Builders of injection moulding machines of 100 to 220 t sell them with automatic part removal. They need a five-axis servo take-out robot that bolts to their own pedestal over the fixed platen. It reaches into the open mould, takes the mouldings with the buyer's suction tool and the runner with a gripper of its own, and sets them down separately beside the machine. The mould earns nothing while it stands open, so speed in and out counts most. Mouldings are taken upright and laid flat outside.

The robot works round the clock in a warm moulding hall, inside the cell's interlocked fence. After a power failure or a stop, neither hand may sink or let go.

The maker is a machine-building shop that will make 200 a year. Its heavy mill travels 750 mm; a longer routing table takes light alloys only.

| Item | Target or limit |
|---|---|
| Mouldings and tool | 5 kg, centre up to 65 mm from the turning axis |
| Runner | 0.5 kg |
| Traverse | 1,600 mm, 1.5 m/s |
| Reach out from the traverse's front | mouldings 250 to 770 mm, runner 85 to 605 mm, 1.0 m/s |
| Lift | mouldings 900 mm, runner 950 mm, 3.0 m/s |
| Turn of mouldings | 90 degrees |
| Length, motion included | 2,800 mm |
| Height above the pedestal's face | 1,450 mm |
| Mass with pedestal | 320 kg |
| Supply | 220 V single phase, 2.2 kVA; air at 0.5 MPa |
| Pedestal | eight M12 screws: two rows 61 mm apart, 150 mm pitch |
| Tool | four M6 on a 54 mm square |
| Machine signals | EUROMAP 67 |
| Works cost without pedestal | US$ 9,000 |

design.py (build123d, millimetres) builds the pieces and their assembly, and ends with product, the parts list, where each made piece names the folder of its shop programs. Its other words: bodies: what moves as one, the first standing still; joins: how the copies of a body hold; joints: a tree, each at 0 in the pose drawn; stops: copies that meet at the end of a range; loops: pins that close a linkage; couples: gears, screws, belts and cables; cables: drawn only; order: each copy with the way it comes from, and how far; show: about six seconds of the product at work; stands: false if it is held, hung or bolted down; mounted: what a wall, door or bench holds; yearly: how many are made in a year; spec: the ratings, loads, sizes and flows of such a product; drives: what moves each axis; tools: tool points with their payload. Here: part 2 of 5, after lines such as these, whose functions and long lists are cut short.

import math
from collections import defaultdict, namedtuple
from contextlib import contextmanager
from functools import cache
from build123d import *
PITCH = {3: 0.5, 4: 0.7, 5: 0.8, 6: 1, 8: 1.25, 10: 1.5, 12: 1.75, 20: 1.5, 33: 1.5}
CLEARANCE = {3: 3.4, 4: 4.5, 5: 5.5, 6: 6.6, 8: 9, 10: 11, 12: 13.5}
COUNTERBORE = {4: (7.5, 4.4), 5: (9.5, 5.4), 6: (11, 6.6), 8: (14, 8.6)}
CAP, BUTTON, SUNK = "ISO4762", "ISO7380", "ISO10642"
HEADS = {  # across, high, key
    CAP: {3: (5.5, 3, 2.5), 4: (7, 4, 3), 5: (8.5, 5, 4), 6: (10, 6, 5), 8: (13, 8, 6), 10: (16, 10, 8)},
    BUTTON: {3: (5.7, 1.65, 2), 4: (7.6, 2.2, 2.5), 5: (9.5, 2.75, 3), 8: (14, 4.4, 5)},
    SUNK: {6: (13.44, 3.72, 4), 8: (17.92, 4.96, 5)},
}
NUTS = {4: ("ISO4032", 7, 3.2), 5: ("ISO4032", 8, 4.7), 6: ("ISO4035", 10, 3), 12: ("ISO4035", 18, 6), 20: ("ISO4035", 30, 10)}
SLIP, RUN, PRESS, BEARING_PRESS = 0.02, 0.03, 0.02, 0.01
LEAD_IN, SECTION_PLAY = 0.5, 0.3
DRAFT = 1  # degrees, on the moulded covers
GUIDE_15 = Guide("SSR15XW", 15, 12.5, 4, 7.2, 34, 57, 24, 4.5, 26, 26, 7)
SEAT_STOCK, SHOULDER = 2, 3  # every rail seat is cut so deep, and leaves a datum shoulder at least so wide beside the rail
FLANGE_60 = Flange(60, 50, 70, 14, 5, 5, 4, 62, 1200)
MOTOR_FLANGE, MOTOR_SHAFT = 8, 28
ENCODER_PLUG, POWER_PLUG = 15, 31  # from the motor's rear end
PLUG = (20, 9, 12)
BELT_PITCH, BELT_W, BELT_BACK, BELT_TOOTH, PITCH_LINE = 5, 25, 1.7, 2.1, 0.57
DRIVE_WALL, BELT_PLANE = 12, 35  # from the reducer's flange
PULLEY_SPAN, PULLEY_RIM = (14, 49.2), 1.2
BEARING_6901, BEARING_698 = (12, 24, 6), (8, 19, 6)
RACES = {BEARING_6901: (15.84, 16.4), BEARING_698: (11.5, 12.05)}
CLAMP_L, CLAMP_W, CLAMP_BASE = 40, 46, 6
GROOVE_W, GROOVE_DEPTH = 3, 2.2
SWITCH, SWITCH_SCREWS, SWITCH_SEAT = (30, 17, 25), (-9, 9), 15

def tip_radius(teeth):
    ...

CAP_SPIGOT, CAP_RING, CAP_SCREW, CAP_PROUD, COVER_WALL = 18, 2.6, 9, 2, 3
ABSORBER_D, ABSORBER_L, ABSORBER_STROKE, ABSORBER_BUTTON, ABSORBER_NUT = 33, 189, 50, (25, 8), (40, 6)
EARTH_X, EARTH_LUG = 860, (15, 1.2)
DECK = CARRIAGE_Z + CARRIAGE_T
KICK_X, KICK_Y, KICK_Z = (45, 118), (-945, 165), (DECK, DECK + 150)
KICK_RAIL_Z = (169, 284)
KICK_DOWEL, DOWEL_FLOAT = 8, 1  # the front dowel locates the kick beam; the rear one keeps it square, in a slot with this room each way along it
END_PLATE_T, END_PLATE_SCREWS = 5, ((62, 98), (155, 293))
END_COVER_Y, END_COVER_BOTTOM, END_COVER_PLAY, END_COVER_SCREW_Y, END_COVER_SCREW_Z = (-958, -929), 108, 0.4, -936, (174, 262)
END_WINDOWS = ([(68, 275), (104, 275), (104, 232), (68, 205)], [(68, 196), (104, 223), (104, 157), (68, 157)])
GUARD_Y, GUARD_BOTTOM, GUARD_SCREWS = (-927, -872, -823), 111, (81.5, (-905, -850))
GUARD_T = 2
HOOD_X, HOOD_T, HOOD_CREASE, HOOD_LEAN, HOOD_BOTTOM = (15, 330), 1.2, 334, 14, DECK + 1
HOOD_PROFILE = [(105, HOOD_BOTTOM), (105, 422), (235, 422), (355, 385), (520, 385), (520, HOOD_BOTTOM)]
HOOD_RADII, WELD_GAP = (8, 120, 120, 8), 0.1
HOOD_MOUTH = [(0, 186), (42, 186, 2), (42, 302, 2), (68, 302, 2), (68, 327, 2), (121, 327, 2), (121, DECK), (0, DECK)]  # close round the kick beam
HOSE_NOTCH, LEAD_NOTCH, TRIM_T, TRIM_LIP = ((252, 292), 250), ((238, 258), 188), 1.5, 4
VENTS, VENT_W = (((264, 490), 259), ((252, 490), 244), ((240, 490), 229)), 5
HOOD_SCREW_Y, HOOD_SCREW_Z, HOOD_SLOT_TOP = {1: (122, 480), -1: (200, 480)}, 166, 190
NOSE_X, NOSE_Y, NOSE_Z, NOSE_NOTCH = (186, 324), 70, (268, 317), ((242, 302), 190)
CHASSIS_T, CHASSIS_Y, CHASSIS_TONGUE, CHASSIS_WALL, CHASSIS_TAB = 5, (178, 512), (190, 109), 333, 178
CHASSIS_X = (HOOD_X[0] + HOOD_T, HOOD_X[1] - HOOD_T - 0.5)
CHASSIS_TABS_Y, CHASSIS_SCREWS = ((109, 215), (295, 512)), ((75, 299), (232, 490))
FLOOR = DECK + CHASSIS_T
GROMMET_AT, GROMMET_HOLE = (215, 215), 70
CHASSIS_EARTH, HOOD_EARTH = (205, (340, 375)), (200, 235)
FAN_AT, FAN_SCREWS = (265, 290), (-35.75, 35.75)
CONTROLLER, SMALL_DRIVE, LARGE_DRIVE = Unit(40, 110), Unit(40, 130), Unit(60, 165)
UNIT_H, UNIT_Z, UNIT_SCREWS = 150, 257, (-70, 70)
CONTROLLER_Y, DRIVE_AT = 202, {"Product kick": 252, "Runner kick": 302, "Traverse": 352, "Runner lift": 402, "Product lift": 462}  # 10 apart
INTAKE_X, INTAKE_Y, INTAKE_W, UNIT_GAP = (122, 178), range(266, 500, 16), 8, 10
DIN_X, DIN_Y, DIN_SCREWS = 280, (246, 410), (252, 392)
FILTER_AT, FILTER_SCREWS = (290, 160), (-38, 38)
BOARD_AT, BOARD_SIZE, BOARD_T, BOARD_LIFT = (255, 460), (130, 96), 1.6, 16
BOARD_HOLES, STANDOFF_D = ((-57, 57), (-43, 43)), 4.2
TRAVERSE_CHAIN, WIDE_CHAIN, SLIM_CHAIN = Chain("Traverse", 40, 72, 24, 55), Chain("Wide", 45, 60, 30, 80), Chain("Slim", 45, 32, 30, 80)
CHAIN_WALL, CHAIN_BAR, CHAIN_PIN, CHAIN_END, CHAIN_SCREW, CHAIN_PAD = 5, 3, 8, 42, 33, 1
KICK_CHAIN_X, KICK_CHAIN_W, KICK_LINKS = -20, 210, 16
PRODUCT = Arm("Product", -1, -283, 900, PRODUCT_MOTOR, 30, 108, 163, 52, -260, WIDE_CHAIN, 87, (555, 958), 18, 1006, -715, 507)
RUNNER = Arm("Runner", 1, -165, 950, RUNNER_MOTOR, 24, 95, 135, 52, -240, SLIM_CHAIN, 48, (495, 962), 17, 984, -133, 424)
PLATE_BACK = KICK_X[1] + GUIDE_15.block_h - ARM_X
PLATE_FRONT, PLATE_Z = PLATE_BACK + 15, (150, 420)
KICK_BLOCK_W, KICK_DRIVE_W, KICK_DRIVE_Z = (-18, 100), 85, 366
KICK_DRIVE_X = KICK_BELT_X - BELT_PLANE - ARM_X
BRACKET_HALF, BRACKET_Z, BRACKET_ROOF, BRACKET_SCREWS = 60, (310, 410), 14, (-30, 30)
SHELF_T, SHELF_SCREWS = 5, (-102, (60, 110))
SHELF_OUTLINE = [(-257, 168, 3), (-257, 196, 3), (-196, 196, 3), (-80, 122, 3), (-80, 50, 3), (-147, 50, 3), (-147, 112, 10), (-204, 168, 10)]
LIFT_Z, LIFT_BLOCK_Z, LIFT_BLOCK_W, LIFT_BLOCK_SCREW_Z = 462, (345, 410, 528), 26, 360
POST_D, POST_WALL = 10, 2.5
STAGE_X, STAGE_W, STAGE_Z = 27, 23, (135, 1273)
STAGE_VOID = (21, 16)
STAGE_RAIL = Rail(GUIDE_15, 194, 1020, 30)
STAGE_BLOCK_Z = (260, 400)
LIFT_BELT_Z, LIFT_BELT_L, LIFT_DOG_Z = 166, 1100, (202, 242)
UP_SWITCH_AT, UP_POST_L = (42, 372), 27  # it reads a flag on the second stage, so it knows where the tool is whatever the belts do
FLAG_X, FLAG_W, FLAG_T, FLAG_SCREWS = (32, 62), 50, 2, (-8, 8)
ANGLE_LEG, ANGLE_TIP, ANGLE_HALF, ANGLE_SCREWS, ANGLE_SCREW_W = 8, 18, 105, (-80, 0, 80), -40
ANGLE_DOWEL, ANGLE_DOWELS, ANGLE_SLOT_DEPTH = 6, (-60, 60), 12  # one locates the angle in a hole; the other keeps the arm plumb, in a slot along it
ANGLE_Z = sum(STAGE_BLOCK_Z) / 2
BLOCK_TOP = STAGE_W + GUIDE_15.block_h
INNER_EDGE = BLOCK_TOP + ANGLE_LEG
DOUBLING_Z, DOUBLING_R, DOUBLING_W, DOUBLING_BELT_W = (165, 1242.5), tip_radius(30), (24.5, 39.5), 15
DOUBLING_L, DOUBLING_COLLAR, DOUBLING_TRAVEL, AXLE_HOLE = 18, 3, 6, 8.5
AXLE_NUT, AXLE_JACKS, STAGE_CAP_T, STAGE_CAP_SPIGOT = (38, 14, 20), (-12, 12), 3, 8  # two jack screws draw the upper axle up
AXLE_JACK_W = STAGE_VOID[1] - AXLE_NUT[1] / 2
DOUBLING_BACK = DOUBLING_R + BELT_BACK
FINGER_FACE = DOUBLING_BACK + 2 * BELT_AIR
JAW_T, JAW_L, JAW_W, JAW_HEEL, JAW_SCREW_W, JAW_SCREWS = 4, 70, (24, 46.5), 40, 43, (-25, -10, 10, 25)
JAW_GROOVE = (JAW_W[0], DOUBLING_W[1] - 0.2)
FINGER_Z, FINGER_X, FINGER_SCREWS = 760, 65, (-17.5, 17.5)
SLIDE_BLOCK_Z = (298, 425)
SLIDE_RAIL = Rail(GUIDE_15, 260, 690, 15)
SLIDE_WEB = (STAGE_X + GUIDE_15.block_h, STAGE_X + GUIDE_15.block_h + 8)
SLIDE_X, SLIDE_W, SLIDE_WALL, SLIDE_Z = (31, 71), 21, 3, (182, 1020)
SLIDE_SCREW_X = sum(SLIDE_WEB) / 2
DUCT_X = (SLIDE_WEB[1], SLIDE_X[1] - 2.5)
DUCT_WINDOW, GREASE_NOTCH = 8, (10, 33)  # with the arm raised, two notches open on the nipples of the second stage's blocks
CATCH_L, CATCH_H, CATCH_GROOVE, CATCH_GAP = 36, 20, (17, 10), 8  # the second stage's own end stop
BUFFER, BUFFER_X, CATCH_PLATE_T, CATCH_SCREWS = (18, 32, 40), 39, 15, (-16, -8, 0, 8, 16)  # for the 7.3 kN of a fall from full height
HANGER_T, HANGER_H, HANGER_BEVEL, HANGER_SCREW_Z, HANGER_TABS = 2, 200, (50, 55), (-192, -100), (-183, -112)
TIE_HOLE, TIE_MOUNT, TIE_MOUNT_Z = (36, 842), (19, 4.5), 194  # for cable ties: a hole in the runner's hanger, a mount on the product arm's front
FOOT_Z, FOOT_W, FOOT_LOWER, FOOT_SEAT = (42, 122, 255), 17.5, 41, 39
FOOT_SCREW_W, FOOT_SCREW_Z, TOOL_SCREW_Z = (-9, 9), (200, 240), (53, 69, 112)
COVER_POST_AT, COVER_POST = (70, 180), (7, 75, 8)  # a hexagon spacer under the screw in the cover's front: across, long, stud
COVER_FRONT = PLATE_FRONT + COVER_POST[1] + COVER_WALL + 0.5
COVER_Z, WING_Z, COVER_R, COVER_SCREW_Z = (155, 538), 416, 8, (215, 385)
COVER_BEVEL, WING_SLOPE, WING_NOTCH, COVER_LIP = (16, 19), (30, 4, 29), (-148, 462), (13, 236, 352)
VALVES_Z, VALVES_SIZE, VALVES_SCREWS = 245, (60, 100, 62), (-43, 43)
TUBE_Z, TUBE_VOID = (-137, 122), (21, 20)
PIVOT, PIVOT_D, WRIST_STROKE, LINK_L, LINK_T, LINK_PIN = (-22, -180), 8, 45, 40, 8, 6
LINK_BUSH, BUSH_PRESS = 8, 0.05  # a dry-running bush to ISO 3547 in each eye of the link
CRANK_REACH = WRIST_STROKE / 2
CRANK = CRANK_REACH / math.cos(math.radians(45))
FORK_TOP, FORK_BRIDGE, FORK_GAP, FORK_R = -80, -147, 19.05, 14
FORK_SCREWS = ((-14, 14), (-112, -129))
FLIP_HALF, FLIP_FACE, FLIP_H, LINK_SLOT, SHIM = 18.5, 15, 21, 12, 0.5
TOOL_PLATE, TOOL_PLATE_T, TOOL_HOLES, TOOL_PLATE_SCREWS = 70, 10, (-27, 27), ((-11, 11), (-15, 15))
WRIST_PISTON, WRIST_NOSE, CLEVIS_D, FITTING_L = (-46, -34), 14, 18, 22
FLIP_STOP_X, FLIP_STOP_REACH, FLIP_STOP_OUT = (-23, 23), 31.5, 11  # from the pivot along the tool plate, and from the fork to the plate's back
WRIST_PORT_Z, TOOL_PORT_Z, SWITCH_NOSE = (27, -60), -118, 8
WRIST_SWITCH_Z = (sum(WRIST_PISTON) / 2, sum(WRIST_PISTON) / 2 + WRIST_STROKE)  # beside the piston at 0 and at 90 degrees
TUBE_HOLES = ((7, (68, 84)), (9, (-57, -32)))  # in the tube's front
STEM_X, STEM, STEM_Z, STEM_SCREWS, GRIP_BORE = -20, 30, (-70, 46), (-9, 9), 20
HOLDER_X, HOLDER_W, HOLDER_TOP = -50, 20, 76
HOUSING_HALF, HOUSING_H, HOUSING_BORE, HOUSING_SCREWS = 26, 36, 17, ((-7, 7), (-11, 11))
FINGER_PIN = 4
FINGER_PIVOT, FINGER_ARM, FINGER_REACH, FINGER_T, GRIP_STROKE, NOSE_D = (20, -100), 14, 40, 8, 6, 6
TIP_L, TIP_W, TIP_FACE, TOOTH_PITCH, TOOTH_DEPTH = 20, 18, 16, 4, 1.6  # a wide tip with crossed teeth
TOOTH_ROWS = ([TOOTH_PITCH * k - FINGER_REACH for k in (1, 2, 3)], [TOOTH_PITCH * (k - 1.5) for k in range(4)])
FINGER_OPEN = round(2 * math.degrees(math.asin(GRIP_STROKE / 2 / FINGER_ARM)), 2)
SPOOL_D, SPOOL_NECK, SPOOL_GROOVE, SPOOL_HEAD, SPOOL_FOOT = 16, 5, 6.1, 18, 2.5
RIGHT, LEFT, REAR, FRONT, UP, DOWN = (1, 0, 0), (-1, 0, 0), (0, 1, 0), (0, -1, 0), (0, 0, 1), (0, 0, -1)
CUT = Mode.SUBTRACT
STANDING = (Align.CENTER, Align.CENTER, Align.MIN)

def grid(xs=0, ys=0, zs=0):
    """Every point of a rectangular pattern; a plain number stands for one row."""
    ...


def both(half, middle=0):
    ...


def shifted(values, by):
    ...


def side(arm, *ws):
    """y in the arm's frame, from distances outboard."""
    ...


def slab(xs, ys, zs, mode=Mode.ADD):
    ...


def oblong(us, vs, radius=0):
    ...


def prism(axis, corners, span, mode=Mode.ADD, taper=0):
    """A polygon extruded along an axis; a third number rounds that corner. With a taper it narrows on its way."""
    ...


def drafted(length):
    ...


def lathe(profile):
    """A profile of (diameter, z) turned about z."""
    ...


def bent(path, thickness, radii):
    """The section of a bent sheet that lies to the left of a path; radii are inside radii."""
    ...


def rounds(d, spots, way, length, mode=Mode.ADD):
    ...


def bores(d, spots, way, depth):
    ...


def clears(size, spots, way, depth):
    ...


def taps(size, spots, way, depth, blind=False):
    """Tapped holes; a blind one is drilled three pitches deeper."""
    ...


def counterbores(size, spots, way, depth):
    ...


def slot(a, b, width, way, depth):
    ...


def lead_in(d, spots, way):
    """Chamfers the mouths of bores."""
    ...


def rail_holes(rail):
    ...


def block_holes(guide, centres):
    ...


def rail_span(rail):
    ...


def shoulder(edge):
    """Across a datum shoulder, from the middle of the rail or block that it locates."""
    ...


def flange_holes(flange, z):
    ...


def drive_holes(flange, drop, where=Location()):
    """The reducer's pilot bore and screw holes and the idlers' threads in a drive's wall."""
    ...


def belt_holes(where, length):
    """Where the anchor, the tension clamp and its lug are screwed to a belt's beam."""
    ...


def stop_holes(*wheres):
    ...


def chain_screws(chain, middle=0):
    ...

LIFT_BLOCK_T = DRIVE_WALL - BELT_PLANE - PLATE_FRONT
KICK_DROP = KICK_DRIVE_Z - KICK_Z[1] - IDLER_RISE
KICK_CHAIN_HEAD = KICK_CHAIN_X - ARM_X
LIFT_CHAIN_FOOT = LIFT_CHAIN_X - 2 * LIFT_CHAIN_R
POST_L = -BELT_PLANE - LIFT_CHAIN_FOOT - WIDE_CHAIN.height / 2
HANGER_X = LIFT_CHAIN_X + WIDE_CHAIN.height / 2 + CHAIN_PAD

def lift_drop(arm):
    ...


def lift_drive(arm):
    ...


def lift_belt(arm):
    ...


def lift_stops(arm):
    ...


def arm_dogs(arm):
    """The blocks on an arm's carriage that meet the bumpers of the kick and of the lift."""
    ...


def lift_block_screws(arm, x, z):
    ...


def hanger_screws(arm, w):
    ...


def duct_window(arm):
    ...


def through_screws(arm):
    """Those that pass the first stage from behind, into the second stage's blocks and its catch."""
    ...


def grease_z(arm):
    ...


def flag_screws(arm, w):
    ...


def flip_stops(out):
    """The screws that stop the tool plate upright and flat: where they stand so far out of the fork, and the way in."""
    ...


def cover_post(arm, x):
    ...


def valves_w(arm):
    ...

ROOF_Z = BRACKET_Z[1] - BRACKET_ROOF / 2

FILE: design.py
def end_cover_body(inset=0):
    (tip, rim), grow = END_COVER_Y, COVER_WALL + drafted(END_COVER_Y[1] - KICK_Y[0] + END_PLATE_T) - inset
    with BuildPart() as body:
        prism("Y", oblong((KICK_X[0] - grow - END_COVER_PLAY, KICK_X[1] + grow), (END_COVER_BOTTOM + inset, KICK_Z[1] + grow + END_COVER_PLAY), 4 - inset), (rim, tip + inset), taper=DRAFT)
        fillet(body.edges().group_by(Axis.Y)[0], 3.5 - inset)
    return body.part


def end_cover_moulding():
    with BuildPart() as cover:
        add(end_cover_body())
        add(end_cover_body(COVER_WALL), mode=CUT)
        for window in END_WINDOWS:
            prism("Y", [(*corner, 1.5) for corner in window], END_COVER_Y, CUT)
    return cover.part


@cache
def make_end_cover():
    with BuildPart() as cover:
        add(end_cover_moulding())
        clears(4, grid(KICK_X[1], END_COVER_SCREW_Y, END_COVER_SCREW_Z), RIGHT, 2 * COVER_WALL)
    return cover.part


@cache
def make_end_guard():
    (left, right), top, (tip, heel, tail) = KICK_X, KICK_Z[0], GUARD_Y
    with BuildPart() as guard:
        prism("Y", bent([(right, GUARD_BOTTOM), (right, top), (left, top), (left, GUARD_BOTTOM)], GUARD_T, (GUARD_T, GUARD_T)), (tip, tail))
        prism("X", [(heel, GUARD_BOTTOM), (tail, top - 12), (tail, GUARD_BOTTOM)], KICK_X, CUT)
        clears(5, grid(*GUARD_SCREWS, top), DOWN, GUARD_T)
    return guard.part


# ================================================================ control box
def hood_wall(inset):
    """The right and left walls' sections, as lines of (x, z) that lie so far inside the hood's skin."""
    rise = HOOD_PROFILE[1][1] + 5 - HOOD_CREASE
    lean, crease = rise * math.tan(math.radians(HOOD_LEAN)), HOOD_CREASE - inset * math.tan(math.radians(HOOD_LEAN / 2))
    left, right = HOOD_X[0] + inset, HOOD_X[1] - inset
    return {1: [(right, HOOD_BOTTOM), (right, crease), (right - lean, crease + rise)], -1: [(left + lean, crease + rise), (left, crease), (left, HOOD_BOTTOM)]}


def lead_notch(grow=0):
    (front, rear), top = LEAD_NOTCH
    return [(front - grow, HOOD_BOTTOM), (rear + grow, HOOD_BOTTOM), (rear + grow, top + grow, 6 + grow), (front - grow, top + grow, 6 + grow)]


def hood_side(hand):
    with BuildPart() as panel:
        prism("Y", bent(hood_wall(0)[hand], HOOD_T, (2,)), (HOOD_PROFILE[0][0], HOOD_PROFILE[-1][0]))
        prism("X", bent(HOOD_PROFILE[::-1], HOOD_T, HOOD_RADII)[: len(HOOD_PROFILE)], HOOD_X, Mode.INTERSECT)
        for ys, z in VENTS:
            slot(*grid(HOOD_X[0], ys, z), VENT_W, RIGHT, HOOD_X[1])
        for y in HOOD_SCREW_Y[hand]:
            slot(*grid(HOOD_X[0], y, (DECK - 5, HOOD_SLOT_TOP if y < CHASSIS_Y[0] else HOOD_SCREW_Z)), CLEARANCE[4], RIGHT, HOOD_X[1])
        if hand > 0:
            prism("X", lead_notch(), HOOD_X, CUT)
    return panel.part


@cache
def make_hood_right():
    return hood_side(1)


@cache
def make_hood_left():
    return hood_side(-1)


@cache
def make_hood_roof():
    front, rear, walls = HOOD_PROFILE[0][0], HOOD_PROFILE[-1][0], hood_wall(HOOD_T + WELD_GAP)
    with BuildPart() as roof:
        prism("X", bent(HOOD_PROFILE[::-1], HOOD_T, HOOD_RADII), HOOD_X)
        prism("Y", walls[1] + walls[-1], (front, rear), Mode.INTERSECT)
        prism("Y", HOOD_MOUTH, (front, front + HOOD_T), CUT)
        prism("Y", oblong(HOSE_NOTCH[0], (DECK - 10, HOSE_NOTCH[1]), 6), (front, front + HOOD_T), CUT)
        clears(4, grid(shifted(FAN_SCREWS, FAN_AT[0]), rear, shifted(FAN_SCREWS, FAN_AT[1])), FRONT, HOOD_T)
        clears(5, grid(HOOD_EARTH[0], rear, HOOD_EARTH[1]), FRONT, HOOD_T)
        for rise in range(-30, 31, 10):
            slot(*grid(both(round(math.sqrt(36**2 - rise**2)) - 2, FAN_AT[0]), rear, FAN_AT[1] + rise), 6, FRONT, HOOD_T)
    return roof.part


@cache
def make_hood_nose():
    rear, (eaves, top), (left, right), bend = HOOD_PROFILE[0][0] - WELD_GAP, NOSE_Z, NOSE_X, 2 * HOOD_T
    relief, roof = eaves - 2 * bend, (rear - HOOD_T, top)
    behind = (NOSE_Y + bend, eaves + bend * (top - eaves) / (roof[0] - NOSE_Y))
    with BuildPart() as nose:
        prism("Z", bent([(left, rear), (left, NOSE_Y), (right, NOSE_Y), (right, rear)], HOOD_T, (HOOD_T, HOOD_T)), (HOOD_BOTTOM, top))
        prism("X", [(NOSE_Y, relief), (behind[0], relief), behind, roof, (NOSE_Y, top)], NOSE_X, CUT)
        prism("X", bent([roof, (NOSE_Y, eaves), (NOSE_Y, relief)], HOOD_T, (HOOD_T,)), (left + bend + 0.4, right - bend - 0.4))
        prism("Y", oblong(NOSE_NOTCH[0], (DECK - 10, NOSE_NOTCH[1]), 2), (NOSE_Y, NOSE_Y + HOOD_T), CUT)
    return nose.part


def floor_screws():
    """The feet of the line filter and of the mounting rail."""
    return (grid(FILTER_AT[0], shifted(FILTER_SCREWS, FILTER_AT[1]), FLOOR), grid(DIN_X, DIN_SCREWS, FLOOR))


def board_posts(z):
    return grid(shifted(BOARD_HOLES[0], BOARD_AT[0]), shifted(BOARD_HOLES[1], BOARD_AT[1]), z)


@cache
def make_chassis():
    (left, right), (front, rear), (tongue_x, tongue_y) = CHASSIS_X, CHASSIS_Y, CHASSIS_TONGUE
    root = right - 4 * CHASSIS_T
    with BuildPart() as chassis:
        prism("Y", bent([(left, CHASSIS_WALL), (left, DECK), (root, DECK)], CHASSIS_T, (CHASSIS_T,)), CHASSIS_Y)
        slab((tongue_x, root), (tongue_y, front), (DECK, FLOOR))
        for span in CHASSIS_TABS_Y:
            prism("Y", bent([(root, DECK), (right, DECK), (right, CHASSIS_TAB)], CHASSIS_T, (CHASSIS_T,)), span)
        bores(GROMMET_HOLE, grid(*GROMMET_AT, DECK), UP, CHASSIS_T)
        for y in INTAKE_Y:
            slot(*grid(INTAKE_X, y, DECK), INTAKE_W, UP, CHASSIS_T)
        for y in list(DRIVE_AT.values())[:-1]:  # behind the left vents, between two drives
            slot(*grid(left, y + (SMALL_DRIVE.width + UNIT_GAP) / 2, (VENTS[-1][1] - VENT_W, VENTS[0][1] + VENT_W)), UNIT_GAP, RIGHT, CHASSIS_T)
        clears(6, grid(*CHASSIS_SCREWS, DECK), UP, CHASSIS_T)
        taps(4, sum(floor_screws(), []), DOWN, CHASSIS_T)
        taps(5, grid(*CHASSIS_EARTH, FLOOR), DOWN, CHASSIS_T)
        bores(STANDOFF_D, board_posts(DECK), UP, CHASSIS_T)
        taps(4, grid(left, (CONTROLLER_Y, *DRIVE_AT.values()), shifted(UNIT_SCREWS, UNIT_Z)) + grid(left, HOOD_SCREW_Y[-1], HOOD_SCREW_Z), RIGHT, CHASSIS_T)
        taps(4, grid(right, HOOD_SCREW_Y[1], HOOD_SCREW_Z), LEFT, CHASSIS_T)
    return chassis.part


@cache
def make_interface_board():
    with BuildPart() as board:
        prism("Z", oblong(both(BOARD_SIZE[0] / 2), both(BOARD_SIZE[1] / 2)), (0, BOARD_T))
        bores(3.2, grid(*BOARD_HOLES), UP, BOARD_T)
    return board.part


# ================================================================ arm carriages
def carriage_plate(arm):
    thick = PLATE_FRONT - PLATE_BACK
    with BuildPart() as plate:
        prism("X", oblong(side(arm, -INNER_EDGE, arm.edge), PLATE_Z, 3), (PLATE_BACK, PLATE_FRONT))
        counterbores(4, grid(PLATE_FRONT, side(arm, *block_holes(GUIDE_15, KICK_BLOCK_W)), block_holes(GUIDE_15, KICK_RAIL_Z)), LEFT, thick)
        counterbores(5, grid(PLATE_BACK, arm.out * ANGLE_SCREW_W, shifted(ANGLE_SCREWS, ANGLE_Z)), RIGHT, thick)
        counterbores(4, grid(PLATE_BACK, -arm.out * JAW_SCREW_W, shifted(JAW_SCREWS, ANGLE_Z)), RIGHT, thick)
        clears(6, lift_block_screws(arm, PLATE_FRONT, ROOF_Z), LEFT, thick)
        taps(6, lift_block_screws(arm, PLATE_FRONT, LIFT_BLOCK_SCREW_Z), LEFT, thick)
        taps(5, [Vector(PLATE_FRONT, p.Y, p.Z) for p in stop_holes(*arm_dogs(arm))], LEFT, thick)
        taps(4, grid(PLATE_FRONT, arm.out * valves_w(arm), shifted(VALVES_SCREWS, VALVES_Z)) + cover_post(arm, PLATE_FRONT), LEFT, thick)
        bores(ANGLE_DOWEL - PRESS, grid(PLATE_FRONT, arm.out * ANGLE_SCREW_W, shifted(ANGLE_DOWELS, ANGLE_Z)), LEFT, thick)
        taps(4, grid(PLATE_BACK + thick / 2, arm.out * arm.edge, COVER_SCREW_Z), (0, -arm.out, 0), 8, blind=True)
    return plate.part


@cache
def make_product_carriage():
    return carriage_plate(PRODUCT)


@cache
def make_runner_carriage():
    return carriage_plate(RUNNER)


def lift_block(arm):
    (bottom, step, top), flange = LIFT_BLOCK_Z, arm.motor.flange
    face = PLATE_FRONT + LIFT_BLOCK_T
    with BuildPart() as block:
        prism("X", oblong(side(arm, LIFT_BLOCK_W, arm.lift_w + flange.side / 2), (bottom, top), 3), (PLATE_FRONT, face))
        slab((PLATE_FRONT, -BELT_PLANE), both(arm.edge), (step, top), CUT)
        drive_holes(flange, lift_drop(arm), lift_drive(arm))
        counterbores(6, lift_block_screws(arm, face, (LIFT_BLOCK_SCREW_Z, ROOF_Z)), LEFT, LIFT_BLOCK_T)
        taps(4, grid(face, side(arm, *chain_screws(arm.chain, arm.chain_w)), arm.chain_z[0] - CHAIN_SCREW), LEFT, DRIVE_WALL)
        taps(3, grid(face, arm.out * UP_SWITCH_AT[0], shifted(SWITCH_SCREWS, UP_SWITCH_AT[1])), LEFT, 10, blind=True)
    return block.part


@cache
def make_product_lift_block():
    return lift_block(PRODUCT)


@cache
def make_runner_lift_block():
    return lift_block(RUNNER)


@cache
def make_switch_post():
    with BuildPart() as post:
        slab(both(SWITCH[0] / 2), both(SWITCH[1] / 2 - 0.5), (0, UP_POST_L))
        clears(3, grid(SWITCH_SCREWS), UP, UP_POST_L)
    return post.part


def kick_bracket_section():
    (bottom, top), reach = shifted(BRACKET_Z, -KICK_DRIVE_Z), PLATE_BACK - KICK_DRIVE_X
    eaves = top - BRACKET_ROOF
    return [(bottom, 0), (top, 0), (top, reach), (eaves, reach), (eaves, DRIVE_WALL, 0.8), (bottom, DRIVE_WALL)]


@cache
def make_kick_drive_bracket():
    top, reach = BRACKET_Z[1] - KICK_DRIVE_Z, PLATE_BACK - KICK_DRIVE_X
    with BuildPart() as bracket:
        prism("X", kick_bracket_section(), both(BRACKET_HALF))
        drive_holes(FLANGE_60, KICK_DROP)
        taps(6, grid(BRACKET_SCREWS, ROOF_Z - KICK_DRIVE_Z, reach), DOWN, 16, blind=True)
        taps(5, grid(shifted(SHELF_SCREWS[1], -KICK_DRIVE_W), top, SHELF_SCREWS[0] - KICK_DRIVE_X), FRONT, BRACKET_ROOF)
    return bracket.part


@cache
def make_chain_shelf():
    with BuildPart() as shelf:
        prism("Z", SHELF_OUTLINE, both(SHELF_T / 2))
        clears(5, grid(*SHELF_SCREWS, SHELF_T / 2), DOWN, SHELF_T)
        taps(4, grid(chain_screws(WIDE_CHAIN, KICK_CHAIN_HEAD), KICK_CHAIN_W - CHAIN_SCREW, SHELF_T / 2), DOWN, SHELF_T)
    return shelf.part


@cache
def make_chain_post():
    with BuildPart() as post:
        rounds(POST_D, grid(), UP, POST_L)
        bores(POST_D - 2 * POST_WALL, grid(), UP, POST_L)
    return post.part


def angle_section(stock=0):
    """It is extruded with stock on its root and on the blocks' seat, which are milled flat and square to each other."""
    root, seat = PLATE_FRONT - stock, BLOCK_TOP - stock
    return [(root, INNER_EDGE), (ANGLE_TIP, INNER_EDGE), (ANGLE_TIP, seat), (-DOUBLING_BACK, seat), (-DOUBLING_BACK, DOUBLING_W[0]), (root, DOUBLING_W[0])]


def angle_seats():
    """In the guide angle's root: one dowel's hole, and both centres of the other's slot."""
    fixed, floating = ANGLE_DOWELS
    return Vector(PLATE_FRONT, -ANGLE_SCREW_W, fixed), grid(PLATE_FRONT, -ANGLE_SCREW_W, both(DOWEL_FLOAT, floating))


@cache
def make_guide_angle():
    root = -DOUBLING_BACK - PLATE_FRONT
    hole, slot_ends = angle_seats()
    with BuildPart() as angle:
        prism("Z", angle_section(), both(ANGLE_HALF))
        counterbores(4, grid(block_holes(GUIDE_15, (0,)), INNER_EDGE, block_holes(GUIDE_15, shifted(STAGE_BLOCK_Z, -ANGLE_Z))), FRONT, ANGLE_LEG)
        taps(5, grid(PLATE_FRONT, -ANGLE_SCREW_W, ANGLE_SCREWS), RIGHT, 12, blind=True)
        bores(ANGLE_DOWEL + SLIP, [hole], RIGHT, root)
        slot(*slot_ends, ANGLE_DOWEL + SLIP, RIGHT, ANGLE_SLOT_DEPTH)
        chamfer([edge for edge in angle.edges().group_by(Axis.X)[0] if min((edge.center() - spot).length for spot in (hole, *slot_ends)) < ANGLE_DOWEL], LEAD_IN)
        clears(4, grid(PLATE_FRONT, JAW_SCREW_W, JAW_SCREWS), RIGHT, root)
        taps(4, grid(PLATE_FRONT + root / 2, INNER_EDGE), FRONT, 7, blind=True)
    return angle.part


@cache
def make_belt_jaw():
    """Four screws draw its heel tight, metal on metal; the steel comb then stands one belt's back off the wall, so the teeth cannot climb out."""
    with BuildPart() as jaw:
        prism("Z", oblong(both(JAW_L / 2), JAW_W, 1), (-JAW_T, BELT_BACK))
        slab(both(JAW_L / 2), (JAW_W[0], JAW_HEEL), (0, BELT_BACK), CUT)
        for k in range(JAW_L // BELT_PITCH):
            x = (k + 0.5) * BELT_PITCH - JAW_L / 2
            slot(*grid(x, JAW_GROOVE, BELT_BACK), GROOVE_W, DOWN, BELT_BACK + GROOVE_DEPTH)
        taps(4, grid(JAW_SCREWS, JAW_SCREW_W, BELT_BACK), DOWN, BELT_BACK + JAW_T)
    return jaw.part

def cover_body(arm, inset=0):
    """The drive cover's skin, or the room so far inside it."""
    (bottom, top), (back, down), (run, sink, drop) = COVER_Z, COVER_BEVEL, WING_SLOPE
    front, end, bottom, top, mitre = COVER_FRONT - inset, arm.wing + inset, bottom + inset, top - inset, 0.6 * inset
    outer, corner = arm.out * (arm.edge + COVER_WALL - inset), 14 - inset
    with BuildPart() as body:
        prism("Y", [(end, bottom, corner), (front, bottom, corner), (front, top - down + mitre, corner), (front - back + mitre, top, corner), (LIFT_CHAIN_FOOT, top, 200),
                    (end + run - mitre, top - sink, corner), (end, top - drop + mitre, corner)], (arm.out * arm.cover_w, outer), taper=DRAFT)
        fillet([e for e in body.edges() if abs(e.center().Y - outer) < 0.01], COVER_R - inset)
    return body.part


@cache
def cover_moulding(arm):
    outer, (lip, low, high), bottom = arm.edge + COVER_WALL, COVER_LIP, COVER_Z[0] - 2

    def notch(xs, zs, deep):
        prism("Y", oblong(xs, zs), side(arm, deep, arm.cover_w), CUT, -DRAFT)

    with BuildPart() as cover:
        add(cover_body(arm))
        add(cover_body(arm, COVER_WALL), mode=CUT)
        notch((arm.wing - 1, PLATE_BACK), (bottom, WING_Z), outer)
        notch((PLATE_BACK - 1, PLATE_FRONT + 1), (bottom, COVER_Z[0] + COVER_R + 2), arm.edge)
        notch((PLATE_FRONT, CLAMP_W / 2 + 1), (bottom, COVER_Z[0] + 14), BLOCK_TOP + 3)
        notch((LIFT_CHAIN_FOOT - 18, LIFT_CHAIN_FOOT + (18 if arm is PRODUCT else 48)), both(12, COVER_Z[1]), arm.chain_w + arm.chain.width / 2 + 3)
        notch((arm.wing + COVER_R + 2, WING_NOTCH[0]), (WING_Z - 1, WING_NOTCH[1]), outer)
        for w, ends, thin in ((arm.cover_w, (low, high), 0), (arm.cover_w - lip, (low + 2 * lip, high - 2 * lip), 0.2)):
            with BuildSketch(Plane.XZ.offset(-arm.out * w)), Locations((COVER_FRONT - COVER_WALL / 2, sum(ends) / 2)):
                Rectangle(COVER_WALL - 2 * thin, ends[1] - ends[0])
        loft()
        clears(4, grid((PLATE_BACK + PLATE_FRONT) / 2, arm.out * arm.edge, COVER_SCREW_Z), (0, arm.out, 0), COVER_WALL)
    return cover.part


def drive_cover(arm):
    with BuildPart() as cover:
        add(cover_moulding(arm))
        clears(4, cover_post(arm, COVER_FRONT), LEFT, 2 * COVER_WALL)
    return cover.part


@cache
def make_product_cover():
    return drive_cover(PRODUCT)


@cache
def make_runner_cover():
    return drive_cover(RUNNER)


# ================================================================ telescopes
def first_stage_section(arm):
    """As extruded, with stock on the inboard face and on the front; one die serves both arms."""
    return oblong((-STAGE_X, STAGE_X + SEAT_STOCK), side(arm, -STAGE_W - SEAT_STOCK, STAGE_W), 1.5), [oblong(*map(both, STAGE_VOID), 0.5)]


def first_stage_shoulders(arm):
    """Beside its own rail, and beside the second stage's blocks."""
    blocks = (SLIDE_BLOCK_Z[0] - GUIDE_15.block_l / 2, SLIDE_BLOCK_Z[1] + GUIDE_15.block_l / 2)
    return ((shoulder(GUIDE_15.width / 2), side(arm, -STAGE_W, -STAGE_W - SEAT_STOCK), rail_span(STAGE_RAIL)),
            ((STAGE_X, STAGE_X + SEAT_STOCK), side(arm, *shoulder(GUIDE_15.block_w / 2)), blocks))


def first_stage(arm):
    outline, (void,) = first_stage_section(arm)
    outboard, inboard, wall = (0, arm.out, 0), (0, -arm.out, 0), STAGE_W - STAGE_VOID[1]
    with BuildPart() as stage:
        prism("Z", outline, STAGE_Z)
        prism("Z", void, STAGE_Z, CUT)
        slab(both(STAGE_X), both(STAGE_W), STAGE_Z, Mode.INTERSECT)
        for spans in first_stage_shoulders(arm):
            slab(*spans)
        taps(4, grid(0, -arm.out * STAGE_W, rail_holes(STAGE_RAIL)), outboard, wall)
        bores(AXLE_HOLE, grid(0, -arm.out * STAGE_W, DOUBLING_Z[0]), outboard, wall)
        slot(*grid(0, -arm.out * STAGE_W, both(DOUBLING_TRAVEL / 2, DOUBLING_Z[1])), AXLE_HOLE, outboard, wall)  # the upper axle slides to tighten the doubling belt
        taps(5, belt_holes(lift_belt(arm), LIFT_BELT_L), inboard, wall)
        taps(5, stop_holes(*lift_stops(arm)), RIGHT, STAGE_X - STAGE_VOID[0])
        clears(4, through_screws(arm), RIGHT, 2 * STAGE_X)
    return stage.part


@cache
def make_product_first_stage():
    return first_stage(PRODUCT)


@cache
def make_runner_first_stage():
    return first_stage(RUNNER)


@cache
def make_axle_nut():
    """Lies against the first stage's inboard wall, where it cannot turn."""
    wide, thick, high = AXLE_NUT
    with BuildPart() as nut:
        slab(both(wide / 2), both(thick / 2, AXLE_JACK_W), both(high / 2))
        taps(8, grid(ys=STAGE_VOID[1]), FRONT, thick)
        taps(5, grid(AXLE_JACKS, AXLE_JACK_W, high / 2), DOWN, high)
    return nut.part


@cache
def make_stage_cap():
    with BuildPart() as cap:
        prism("Z", oblong(both(STAGE_X), both(STAGE_W), 1.5), (0, STAGE_CAP_T))
        prism("Z", oblong(*(both(v - SECTION_PLAY) for v in STAGE_VOID), 2), (-STAGE_CAP_SPIGOT, 0))
        counterbores(5, grid(AXLE_JACKS, AXLE_JACK_W, STAGE_CAP_T), DOWN, STAGE_CAP_T + STAGE_CAP_SPIGOT)
    return cap.part


@cache
def make_catch_block():
    """Straddles the second stage's rail."""
    wide, deep = CATCH_GROOVE
    with BuildPart() as block:
        slab(both(CATCH_L / 2), both(GUIDE_15.block_w / 2), (0, CATCH_H))
        slab(both(CATCH_L / 2), both(wide / 2), (CATCH_H - deep, CATCH_H), CUT)
        taps(4, grid(*[both(GUIDE_15.holes / 2)] * 2), UP, 8, blind=True)
    return block.part


@cache
def make_catch_plate():
    with BuildPart() as plate:
        slab((BUFFER_X - BUFFER[0] / 2, SLIDE_X[1]), both(SLIDE_W - 1), (0, CATCH_PLATE_T))
        clears(6, grid(BUFFER_X), UP, CATCH_PLATE_T)
        clears(4, grid(SLIDE_SCREW_X, CATCH_SCREWS), UP, CATCH_PLATE_T)
    return plate.part


@cache
def make_arm_flag():
    with BuildPart() as flag:
        prism("Z", bent([(FLAG_X[1], -SLIDE_W), (FLAG_X[0], -SLIDE_W), (FLAG_X[0], -FLAG_W)], FLAG_T, (FLAG_T,)), both(SWITCH[0] / 2))
        clears(4, grid(SLIDE_SCREW_X, -SLIDE_W, FLAG_SCREWS), FRONT, FLAG_T)
    return flag.part


SLIDE_SEAT = ((SLIDE_WEB[0] - SEAT_STOCK, SLIDE_WEB[0]), both(GUIDE_15.width / 2 + SHOULDER), SLIDE_Z)
SLIDE_SHOULDER = (SLIDE_SEAT[0], shoulder(GUIDE_15.width / 2), rail_span(SLIDE_RAIL))


def second_stage_section():
    """As extruded, with stock on the rail's seat."""
    (back, front), web, inner, seat = SLIDE_X, SLIDE_WEB[0], SLIDE_W - SLIDE_WALL, SLIDE_SEAT[1][1]
    half = [(web - SEAT_STOCK, seat, 0), (web, seat, 0), (web, inner, 0.5), (back, inner, 0.5), (back, SLIDE_W, 0.5), (front, SLIDE_W, 2)]
    return half + [(x, -y, r) for x, y, r in half[::-1]], [oblong(DUCT_X, both(inner), 0.5)]


def second_stage(arm):
    outline, (duct,) = second_stage_section()
    outboard, inboard, web = (0, arm.out, 0), (0, -arm.out, 0), SLIDE_WEB[1] - SLIDE_WEB[0]
    with BuildPart() as stage:
        prism("Z", outline, SLIDE_Z)
        prism("Z", duct, SLIDE_Z, CUT)
        slab(*SLIDE_SEAT, CUT)
        slab(*SLIDE_SHOULDER)
        taps(4, grid(SLIDE_WEB[0], 0, rail_holes(SLIDE_RAIL)), RIGHT, web)
        taps(5, grid(SLIDE_WEB[0], FOOT_SCREW_W, FOOT_SCREW_Z), RIGHT, web)
        taps(4, grid(SLIDE_SCREW_X, -arm.out * SLIDE_W, shifted(FINGER_SCREWS, FINGER_Z)), outboard, 11, blind=True)
        taps(4, hanger_screws(arm, SLIDE_W) + flag_screws(arm, SLIDE_W), inboard, 10, blind=True)
        taps(4, grid(SLIDE_SCREW_X, CATCH_SCREWS, SLIDE_Z[1]), DOWN, 12, blind=True)
        for z in grease_z(arm):
            slot(*grid((SLIDE_X[0] - 4, GREASE_NOTCH[1]), arm.out * SLIDE_W, z), GREASE_NOTCH[0], inboard, SLIDE_WALL)
        slot(*grid(sum(DUCT_X) / 2, arm.out * SLIDE_W, duct_window(arm)), DUCT_WINDOW, inboard, SLIDE_WALL)
    return stage.part


@cache
def make_product_second_stage():
    return second_stage(PRODUCT)


@cache
def make_runner_second_stage():
    return second_stage(RUNNER)


def finger_section():
    step = SLIDE_X[0] + 1
    return [(FINGER_FACE, JAW_W[0]), (step, JAW_W[0]), (step + 4, SLIDE_W), (FINGER_X, SLIDE_W), (FINGER_X, JAW_W[1]), (FINGER_FACE, JAW_W[1])]


@cache
def make_belt_finger():
    with BuildPart() as finger:
        prism("Z", finger_section(), both(JAW_L / 2))
        clears(4, grid(FINGER_X, JAW_SCREW_W, JAW_SCREWS), LEFT, FINGER_X - FINGER_FACE)
        clears(4, grid(SLIDE_SCREW_X, SLIDE_W, FINGER_SCREWS), REAR, JAW_W[1] - SLIDE_W)
    return finger.part


def chain_hanger(arm):
    top, (across, rise), t = arm.bracket_top, HANGER_BEVEL, HANGER_T
    bottom, face, outer = top - HANGER_H, HANGER_X + t, arm.chain_w + arm.chain.width / 2 + 3 * t
    across = min(across, (outer - SLIDE_W) / 2)
    path = [(SLIDE_WEB[0] - 3, arm.out * SLIDE_W), (face, arm.out * SLIDE_W), (face, arm.out * outer), (HANGER_X - arm.chain.height + 4, arm.out * outer)]
    with BuildPart() as hanger:
        prism("Z", bent(path[:: arm.out], t, (t, t)), (bottom, top))
        prism("X", [(arm.out * w, z) for w, z in ((outer - across, bottom), (outer - 3 * t, bottom + rise), (outer, bottom + rise), (outer, bottom))], (0, face), CUT)
        prism("Y", [(face - 4 * t, bottom + rise), (path[-1][0], bottom + 2 * rise), (path[-1][0], bottom + rise)], side(arm, outer - t, outer), CUT)
        slab((0, face), side(arm, SLIDE_W, SLIDE_W + 3 * t), shifted(HANGER_TABS, top), CUT)
        clears(4, hanger_screws(arm, SLIDE_W), (0, arm.out, 0), t)
        for y in side(arm, *chain_screws(arm.chain, arm.chain_w)):
            slot(*grid(face, y, both(5, arm.chain_z[1] - CHAIN_SCREW)), CLEARANCE[4], LEFT, t)
        if arm is RUNNER:
            clears(4, grid(face, arm.out * TIE_HOLE[0], TIE_HOLE[1]), LEFT, t)
    return hanger.part


@cache
def make_product_hanger():
    return chain_hanger(PRODUCT)


@cache
def make_runner_hanger():
    return chain_hanger(RUNNER)


def foot_section():
    (bottom, step, top), back, web = FOOT_Z, SLIDE_X[0] + 1, SLIDE_WEB[0]
    return [(STAGE_X, bottom), (FOOT_LOWER, bottom), (FOOT_LOWER, step, 8), (web, step + 25), (web, top), (back, top), (back, step + 4, 6.5), (STAGE_X, step)]


@cache
def make_stage_foot():
    with BuildPart() as foot:
        prism("Y", foot_section(), both(FOOT_W))
        clears(5, grid(SLIDE_WEB[0], FOOT_SCREW_W, FOOT_SCREW_Z), LEFT, SLIDE_WEB[0] - SLIDE_X[0])
        bores(COUNTERBORE[5][0], grid(FOOT_SEAT, FOOT_SCREW_W, FOOT_SCREW_Z), LEFT, FOOT_SEAT - SLIDE_X[0])
        clears(5, grid(STAGE_X, FOOT_SCREW_W, TOOL_SCREW_Z), RIGHT, FOOT_LOWER - STAGE_X)
    return foot.part


# ================================================================ wrist
def wrist_tube_section():
    return oblong(both(STAGE_X), both(STAGE_W), 1.5), [oblong(*map(both, TUBE_VOID), 1)]


@cache
def make_wrist_tube():
    outline, (void,) = wrist_tube_section()
    wall = STAGE_X - TUBE_VOID[0]
    with BuildPart() as tube:
        prism("Z", outline, TUBE_Z)
        prism("Z", void, TUBE_Z, CUT)
        taps(5, grid(STAGE_X, FOOT_SCREW_W, TOOL_SCREW_Z), LEFT, wall)
        bores(12.5, grid(STAGE_X, 0, WRIST_PORT_Z), LEFT, wall)
        bores(SWITCH_NOSE + 1, grid(STAGE_X, 0, WRIST_SWITCH_Z), LEFT, wall)
        taps(3, grid(STAGE_X, SWITCH_SCREWS, (*WRIST_SWITCH_Z, TOOL_PORT_Z)), LEFT, wall)
        for d, heights in TUBE_HOLES:
            bores(d, grid(0, -STAGE_W, heights), REAR, STAGE_W - TUBE_VOID[1])
        clears(4, grid(FORK_SCREWS[0], -STAGE_W, FORK_SCREWS[1]), REAR, STAGE_W - TUBE_VOID[1])
    return tube.part


@cache
def make_wrist_fork():
    """Its plug is screwed to one wall of the tube and clears the other three."""
    (y, z), top, (half, seat), inset = PIVOT, TUBE_Z[0], TUBE_VOID, FLIP_FACE - FLIP_STOP_OUT
    with BuildPart() as fork:
        cheek = [(y - inset, top), (STAGE_W, top), (STAGE_W, z - inset, 3), (-1, z - inset, 8.5), (-12, z - FORK_R, 5), (y - FORK_R, z - FORK_R, FORK_R), (y - FORK_R, z + 12, 5),
                 (y - inset, z + 22, 8.5)]
        prism("X", cheek, both(STAGE_X))
        slab(both(FORK_GAP), both(50), (z - FORK_R, FORK_BRIDGE), CUT)
        prism("Z", oblong(both(half - SECTION_PLAY), (-seat, seat - SECTION_PLAY), 3), (top, FORK_TOP))
        bores(20 - PITCH[20], grid(zs=FORK_TOP), DOWN, FORK_TOP - FORK_BRIDGE)
        taps(20, grid(zs=FORK_TOP), DOWN, WRIST_NOSE + 1)
        bores(CLEVIS_D + 5, grid(zs=FORK_BRIDGE), UP, FORK_TOP - WRIST_NOSE - 3 - FORK_BRIDGE)  # room for the clevis and the link's swing
        bores(PIVOT_D, grid(-STAGE_X, y, z), RIGHT, 2 * STAGE_X)
        taps(4, grid(FORK_SCREWS[0], -seat, FORK_SCREWS[1]), REAR, 8, blind=True)
        for spots, way in flip_stops(0):
            taps(4, spots, way, 12, blind=True)
    return fork.part


@cache
def make_flip_block():
    _, outer, width = BEARING_698
    boss, pin = 7, (CRANK_REACH, -CRANK_REACH)
    with BuildPart() as block:
        outline = [(-FLIP_FACE, -FLIP_H, 1), (0, -FLIP_H, 10), (pin[0] - 3, pin[1] - boss, 6), (pin[0] + boss, pin[1] - boss, boss), (pin[0] + boss, pin[1] + 3, 6),
                   (FLIP_FACE, 0, 10), (FLIP_FACE, 8, 8), (0, FLIP_H, 5), (-FLIP_FACE, FLIP_H, 1)]
        prism("X", outline, both(FLIP_HALF))
        slab(both(LINK_T / 2 + 0.2), (LINK_SLOT, 2 * CRANK), both(2 * CRANK), CUT)
        bores(outer - 3, grid(-FLIP_HALF), RIGHT, 2 * FLIP_HALF)
        for x, way in zip(both(FLIP_HALF), (RIGHT, LEFT)):
            bores(outer - BEARING_PRESS, grid(x), way, width)
            lead_in(outer, grid(x), way)
        bores(LINK_PIN - PRESS, grid(-FLIP_HALF, *pin), RIGHT, 2 * FLIP_HALF)
        taps(5, grid(TOOL_PLATE_SCREWS[0], -FLIP_FACE, TOOL_PLATE_SCREWS[1]), REAR, 9, blind=True)
    return block.part


@cache
def make_tool_plate():
    with BuildPart() as plate:
        prism("Z", oblong(both(TOOL_PLATE / 2), both(TOOL_PLATE / 2), 3), (0, TOOL_PLATE_T))
        counterbores(5, grid(*TOOL_PLATE_SCREWS, TOOL_PLATE_T), DOWN, TOOL_PLATE_T)
        taps(6, grid(TOOL_HOLES, TOOL_HOLES, TOOL_PLATE_T), DOWN, TOOL_PLATE_T)  # four M6 for the suction tool
    return plate.part


@cache
def make_wrist_link():
    with BuildPart() as link:
        with BuildSketch():
            with Locations((LINK_L / 2, 0)):
                SlotCenterToCenter(LINK_L, LINK_BUSH + 4)
        extrude(amount=LINK_T / 2, both=True)
        bores(LINK_BUSH, grid((0, LINK_L), 0, LINK_T / 2), DOWN, LINK_T)
    return link.part


PIN_GROOVE = (2 * STAGE_X + 0.1, 2 * STAGE_X + 0.9)  # for a DIN 6799 clip of size 6


@cache
def make_pivot_pin():
    d, (start, stop) = PIVOT_D - SLIP, PIN_GROOVE
    end = stop + 2
    with BuildPart() as pin:
        lathe([(0, -3), (11, -3), (12, -2.5), (12, 0), (d, 0), (d, start), (6, start), (6, stop), (d, stop), (d, end - 0.5), (d - 1, end), (0, end)])
    return pin.part


# ================================================================ runner gripper
@cache
def make_gripper_holder():
    with BuildPart() as holder:
        slab((HOLDER_X, STAGE_X), both(HOLDER_W), (STEM_Z[1], HOLDER_TOP))
        counterbores(5, grid(shifted(STEM_SCREWS, STEM_X), 0, HOLDER_TOP), DOWN, HOLDER_TOP - STEM_Z[1])
        taps(5, grid(STAGE_X, FOOT_SCREW_W, TOOL_SCREW_Z[:2]), LEFT, 12, blind=True)
    return holder.part


@cache
def make_jaw_housing():
    top, (x, z) = STEM_Z[0], FINGER_PIVOT
    with BuildPart() as housing:
        slab(both(HOUSING_HALF), both(STEM / 2), (top - HOUSING_H, top))
        slab(both(HOUSING_HALF), both(FINGER_T / 2 + 0.1), (top - HOUSING_H, z + 9), CUT)
        bores(HOUSING_BORE, grid(zs=top), DOWN, HOUSING_H)
        clears(4, grid(*HOUSING_SCREWS, top), DOWN, HOUSING_H)
        bores(FINGER_PIN - PRESS, grid(both(x), -STEM / 2, z), REAR, STEM)
    return housing.part


@cache
def make_gripper_finger():
    """Drawn shut, about its pivot: the round nose lies in the spool's groove, and the toothed face meets its twin."""
    grip, tilt = -FINGER_PIVOT[0], math.radians(FINGER_OPEN / 2)
    nose = (-FINGER_ARM * math.cos(tilt), FINGER_ARM * math.sin(tilt))
    with BuildPart() as finger:
        face, end = grip + 0.1, -FINGER_REACH
        outline = [(-4, 4, 3), (4.5, 4, 4), (4.5, -12, 10), (grip + 7, end, 2), (face, end), (face, end + TIP_FACE), (-4, -12, 6)]
        prism("Z", outline, both(TIP_W / 2))
        for span in ((FINGER_T / 2, TIP_W), (-TIP_W, -FINGER_T / 2)):
            slab(both(FINGER_REACH), (end + TIP_L, FINGER_REACH), span, CUT)
        prism("Z", [(0, -2), (0, 2), (nose[0], nose[1] + 2), (nose[0], nose[1] - 2)], both(FINGER_T / 2))
        rounds(NOSE_D, grid(*nose, -FINGER_T / 2), UP, FINGER_T)
        for y in TOOTH_ROWS[0]:
            prism("Z", [(face, y - TOOTH_DEPTH), (face + TOOTH_DEPTH, y), (face, y + TOOTH_DEPTH)], both(TIP_W / 2), CUT)
        for z in TOOTH_ROWS[1]:
            prism("Y", [(face, z - TOOTH_DEPTH), (face + TOOTH_DEPTH, z), (face, z + TOOTH_DEPTH)], (end, end + TIP_L), CUT)
        bores(FINGER_PIN + RUN, grid(zs=FINGER_T / 2), DOWN, FINGER_T)
    return finger.part


@cache
def make_gripper_spool():
    low, high = both(SPOOL_GROOVE / 2)
    bottom, top = low - SPOOL_FOOT, high + SPOOL_HEAD
    with BuildPart() as spool:
        lathe([(0, bottom), (SPOOL_D, bottom), (SPOOL_D, low), (SPOOL_NECK, low), (SPOOL_NECK, high), (SPOOL_D, high), (SPOOL_D, top - 0.5), (SPOOL_D - 1, top), (0, top)])
        taps(6, grid(zs=top), DOWN, 7, blind=True)
        bores(3.2, grid(0, -SPOOL_D / 2, high + 3.5), REAR, SPOOL_D)  # for a tommy bar
    return spool.part


# ================================================================ bought: fasteners and bearings
def hexagon(across, z, height, mode=Mode.ADD):
    with BuildSketch(Plane.XY.offset(z)) as sketch:
        RegularPolygon(across / 2, 6, major_radius=False)
    extrude(sketch.sketch, height, mode=mode)


@cache
def make_screw(standard, d, length):
    across, high, key = HEADS[standard][d]
    head = {CAP: [(d, 0), (across, 0), (across, 0.9 * high), (0.9 * across, high), (0, high)],
            SUNK: [(d, -high), (across, 0), (0, 0)]}.get(standard, [(d, 0), (across, 0), (across, 0.2 * high), (0.85 * across, 0.6 * high), (0.55 * across, high), (0, high)])
    with BuildPart() as screw:
        lathe([(0, -length), (0.8 * d, -length), (d, 0.1 * d - length), *head])
        hexagon(key, head[-1][1], -0.55 * high, CUT)
    return screw.part


@cache
def make_nut(d, size=None):
    across, high = size or NUTS[d][1:]
    with BuildPart() as nut:
        hexagon(across, 0, high)
        bores(d, grid(), UP, high)
    return nut.part


@cache
def make_ring(bore, outer, high):
    with BuildPart() as ring:
        lathe([(bore, 0), (outer, 0), (outer, high), (bore, high)])
    return ring.part


def make_earth_lug():
    with BuildPart() as lug:
        rounds(10, grid(), UP, EARTH_LUG[1])
        slab((0, EARTH_LUG[0]), both(2.5), (0, EARTH_LUG[1]))
        rounds(4, grid(7, 0, 2), RIGHT, EARTH_LUG[0] - 7)
        bores(5.3, grid(), UP, EARTH_LUG[1])
    return lug.part


def make_inner_ring(bearing):
    return make_ring(bearing[0], RACES[bearing][0], bearing[2])


def make_outer_ring(bearing):
    return make_ring(RACES[bearing][1], *bearing[1:])


@cache
def make_dowel(d, length):
    with BuildPart() as dowel:
        lathe([(0, 0), (0.8 * d, 0), (d, 0.1 * d), (d, length - 0.1 * d), (0.8 * d, length), (0, length)])
    return dowel.part


@cache
def make_clip():
    with BuildPart() as clip:
        add(make_ring(6, 12, 0.7))
        slab((0, 6), both(2.6), (0, 0.7), CUT)
    return clip.part


@cache
def make_bumper(d, length, stud, stud_length):
    with BuildPart() as bumper:
        lathe([(0, -stud_length), (stud, -stud_length), (stud, 0), (d, 0), (d, length - 2), (d - 3, length), (0, length)])
    return bumper.part


@cache
def make_cover_post():
    across, length, stud = COVER_POST
    with BuildPart() as post:
        hexagon(across, 0, length)
        rounds(4, grid(), DOWN, stud)
        taps(4, grid(zs=length), DOWN, 10)
    return post.part


@cache
def make_tie_mount():
    wide, high = TIE_MOUNT
    with BuildPart() as mount:
        prism("Z", oblong(both(wide / 2), both(wide / 2), 1.5), (0, 1.5))
        prism("Z", oblong(both(4.5), both(4.5), 1), (1.5, high))
        for xs, ys in ((both(wide / 2), both(2)), (both(2), both(wide / 2))):
            slab(xs, ys, (1.5, high - 1.2), CUT)
    return mount.part


@cache
def make_buffer():
    thick, wide, high = BUFFER
    with BuildPart() as buffer:
        prism("Z", oblong(both(thick / 2), both(wide / 2), 2), (-high, 0))
        taps(6, grid(), DOWN, 12)
    return buffer.part


@cache
def make_absorber():
    (button, head), rod = ABSORBER_BUTTON, 10
    nose = -head - ABSORBER_STROKE
    with BuildPart() as absorber:
        lathe([(0, -ABSORBER_L), (ABSORBER_D - 2, -ABSORBER_L), (ABSORBER_D, 1 - ABSORBER_L), (ABSORBER_D, nose - 1), (ABSORBER_D - 2, nose), (rod, nose), (rod, -head),
               (button, -head), (button, -1), (button - 2, 0), (0, 0)])
    return absorber.part


# ================================================================ bought: guides
def rail_section(guide, play=0):
    edge, waist, high = guide.width / 2 + play, 0.38 * guide.width + play, guide.height
    half = [(edge, 0), (edge, 0.3 * high), (waist, 0.42 * high + play), (waist, 0.62 * high - play), (edge, 0.76 * high - play), (edge, high + play)]
    return half + [(-y, z) for y, z in half[::-1]]


@cache
def make_rail(rail):
    guide = rail.guide
    with BuildPart() as bar:
        prism("X", rail_section(guide), (0, rail.length))
        holes = shifted(rail_holes(rail), -rail.start)
        clears(guide.screw, grid(holes), UP, guide.seat)
        bores(COUNTERBORE[guide.screw][0], grid(holes, 0, guide.seat), UP, guide.height)
    return bar.part


def block_threads(guide):
    return grid(both(guide.along / 2), both(guide.holes / 2), guide.block_h)


@cache
def make_guide_block(guide, elbow=False):
    steel, nipple = guide.along + 2 * guide.screw + 5, (guide.height + guide.block_h) / 2
    with BuildPart() as block:
        prism("X", oblong(both(guide.block_w / 2), (guide.gap, guide.block_h), 0.5), both(steel / 2))
        prism("X", oblong(both(guide.block_w / 2 - 0.5), (guide.gap, guide.block_h - 1), 2), both(guide.block_l / 2))
        rounds(guide.screw, grid(guide.block_l / 2, 0, nipple), RIGHT, guide.screw + 1 + elbow)  # grease nipple
        if elbow:
            rounds(guide.screw - 1, grid(guide.block_l / 2 + 3, 0, nipple), FRONT, 12)
        prism("X", rail_section(guide, 0.05), both(guide.block_l), CUT)
        taps(guide.screw, block_threads(guide), DOWN, guide.depth)
    return block.part


# ================================================================ bought: motors, reducers, pulleys and belts
def octagon(side_, corner):
    far, near = side_ / 2, side_ / 2 - corner
    return [(far, -near), (far, near), (near, far), (-near, far), (-far, near), (-far, -near), (-near, -far), (near, -far)]


@cache
def make_stator(motor):
    flange, rear = motor.flange, -motor.length
    relief = flange.side - flange.circle * math.sqrt(0.5) + flange.motor_screw * 1.4
    with BuildPart() as stator:
        prism("Z", octagon(flange.side, 3), (-MOTOR_FLANGE, 0))
        prism("Z", octagon(flange.side, relief), (rear + 24, -MOTOR_FLANGE))
        prism("Z", octagon(flange.side - 1, relief), (rear, rear + 24))
        chamfer(stator.edges().group_by(Axis.Z)[0], 2)
        rounds(flange.pilot - SLIP, grid(), UP, 3)
        for plug in (ENCODER_PLUG, POWER_PLUG):
            slab(both(PLUG[0] / 2), (flange.side / 2 - 1, flange.side / 2 + PLUG[1]), both(PLUG[2] / 2, rear + plug))
        bores(flange.side / 2, grid(zs=-MOTOR_FLANGE), DOWN, motor.length - 40)
        bores(motor.shaft + 0.06, grid(zs=3), DOWN, motor.length - 20)
        clears(flange.motor_screw, flange_holes(flange, 0), DOWN, MOTOR_FLANGE)
    return stator.part


@cache
def make_rotor(motor):
    with BuildPart() as rotor:
        rounds(motor.shaft, grid(zs=MOTOR_SHAFT), DOWN, MOTOR_SHAFT + motor.length - 24)
        rounds(motor.flange.side / 2 - 1, grid(zs=-MOTOR_FLANGE - 0.1), DOWN, motor.length - 40.2)
    return rotor.part


GEAR_ROOM = (-30, -5)


def collar_screw(flange, y):
    """A point on the screw that draws the reducer's slit collar shut round the motor's shaft."""
    return grid(flange.shaft / 2 + 4, y, 12 - flange.reducer_l)


@cache
def make_reducer_housing(flange):
    rear = -flange.reducer_l
    with BuildPart() as housing:
        prism("Z", octagon(flange.side, 3), (-14, 0))
        rounds(flange.side - 1, grid(), DOWN, flange.reducer_l)
        prism("Z", octagon(flange.side, 3), (rear, rear + 22))
        rounds(flange.pilot - SLIP, grid(), UP, 5)
        bores(flange.side * 0.6, grid(zs=GEAR_ROOM[1]), DOWN, flange.reducer_l - 9)
        bores(flange.shaft + 6.06, grid(zs=5), DOWN, 10)
        bores(flange.side / 2, grid(zs=rear), UP, 4)
        bores(flange.pilot, grid(zs=rear), UP, 3.5)
        bores(8, collar_screw(flange, 0), REAR, flange.side)
        taps(flange.reducer_screw, flange_holes(flange, 0), DOWN, 14)
        taps(flange.motor_screw, flange_holes(flange, rear), UP, 14)
    return housing.part


@cache
def make_reducer_input(motor):
    flange = motor.flange
    with BuildPart() as sun:
        rounds(flange.side * 0.6 - 0.06, grid(zs=GEAR_ROOM[0] - 0.1), DOWN, flange.reducer_l + GEAR_ROOM[0] - 4.2)
        bores(motor.shaft, grid(zs=-flange.reducer_l), UP, MOTOR_SHAFT + 1)
        slab((0, flange.side), both(0.5), shifted((0, 20), -flange.reducer_l), CUT)
        bores(COUNTERBORE[4][0], collar_screw(flange, 4), REAR, flange.side)
        clears(4, collar_screw(flange, 0), REAR, 4)
        taps(4, collar_screw(flange, 0), FRONT, 10)
    return sun.part


def key_top(flange):
    return flange.shaft / 2 + 0.4 * flange.key


@cache
def make_reducer_output(flange):
    shoulder, end = PULLEY_SPAN[0], PULLEY_SPAN[1] - 0.7
    carrier, journal = flange.side * 0.6 - 0.06, flange.shaft + 6
    with BuildPart() as output:
        lathe([(0, GEAR_ROOM[0]), (carrier, GEAR_ROOM[0]), (carrier, GEAR_ROOM[1] - 0.1), (journal, GEAR_ROOM[1] - 0.1), (journal, shoulder),
               (flange.shaft - SLIP, shoulder), (flange.shaft - SLIP, end - 0.5), (flange.shaft - 1, end), (0, end)])
        slab((0, key_top(flange)), both(flange.key / 2), (shoulder + 4, end - 3))  # DIN 6885 key
        taps(5, grid(zs=end), DOWN, 12)
    return output.part


def pulley_grooves(teeth, z, length):
    with Locations((0, 0, z)), PolarLocations(tip_radius(teeth) - 0.6, teeth, 180 / teeth):
        Cylinder(GROOVE_W / 2 + 0.05, length, align=STANDING, mode=CUT)
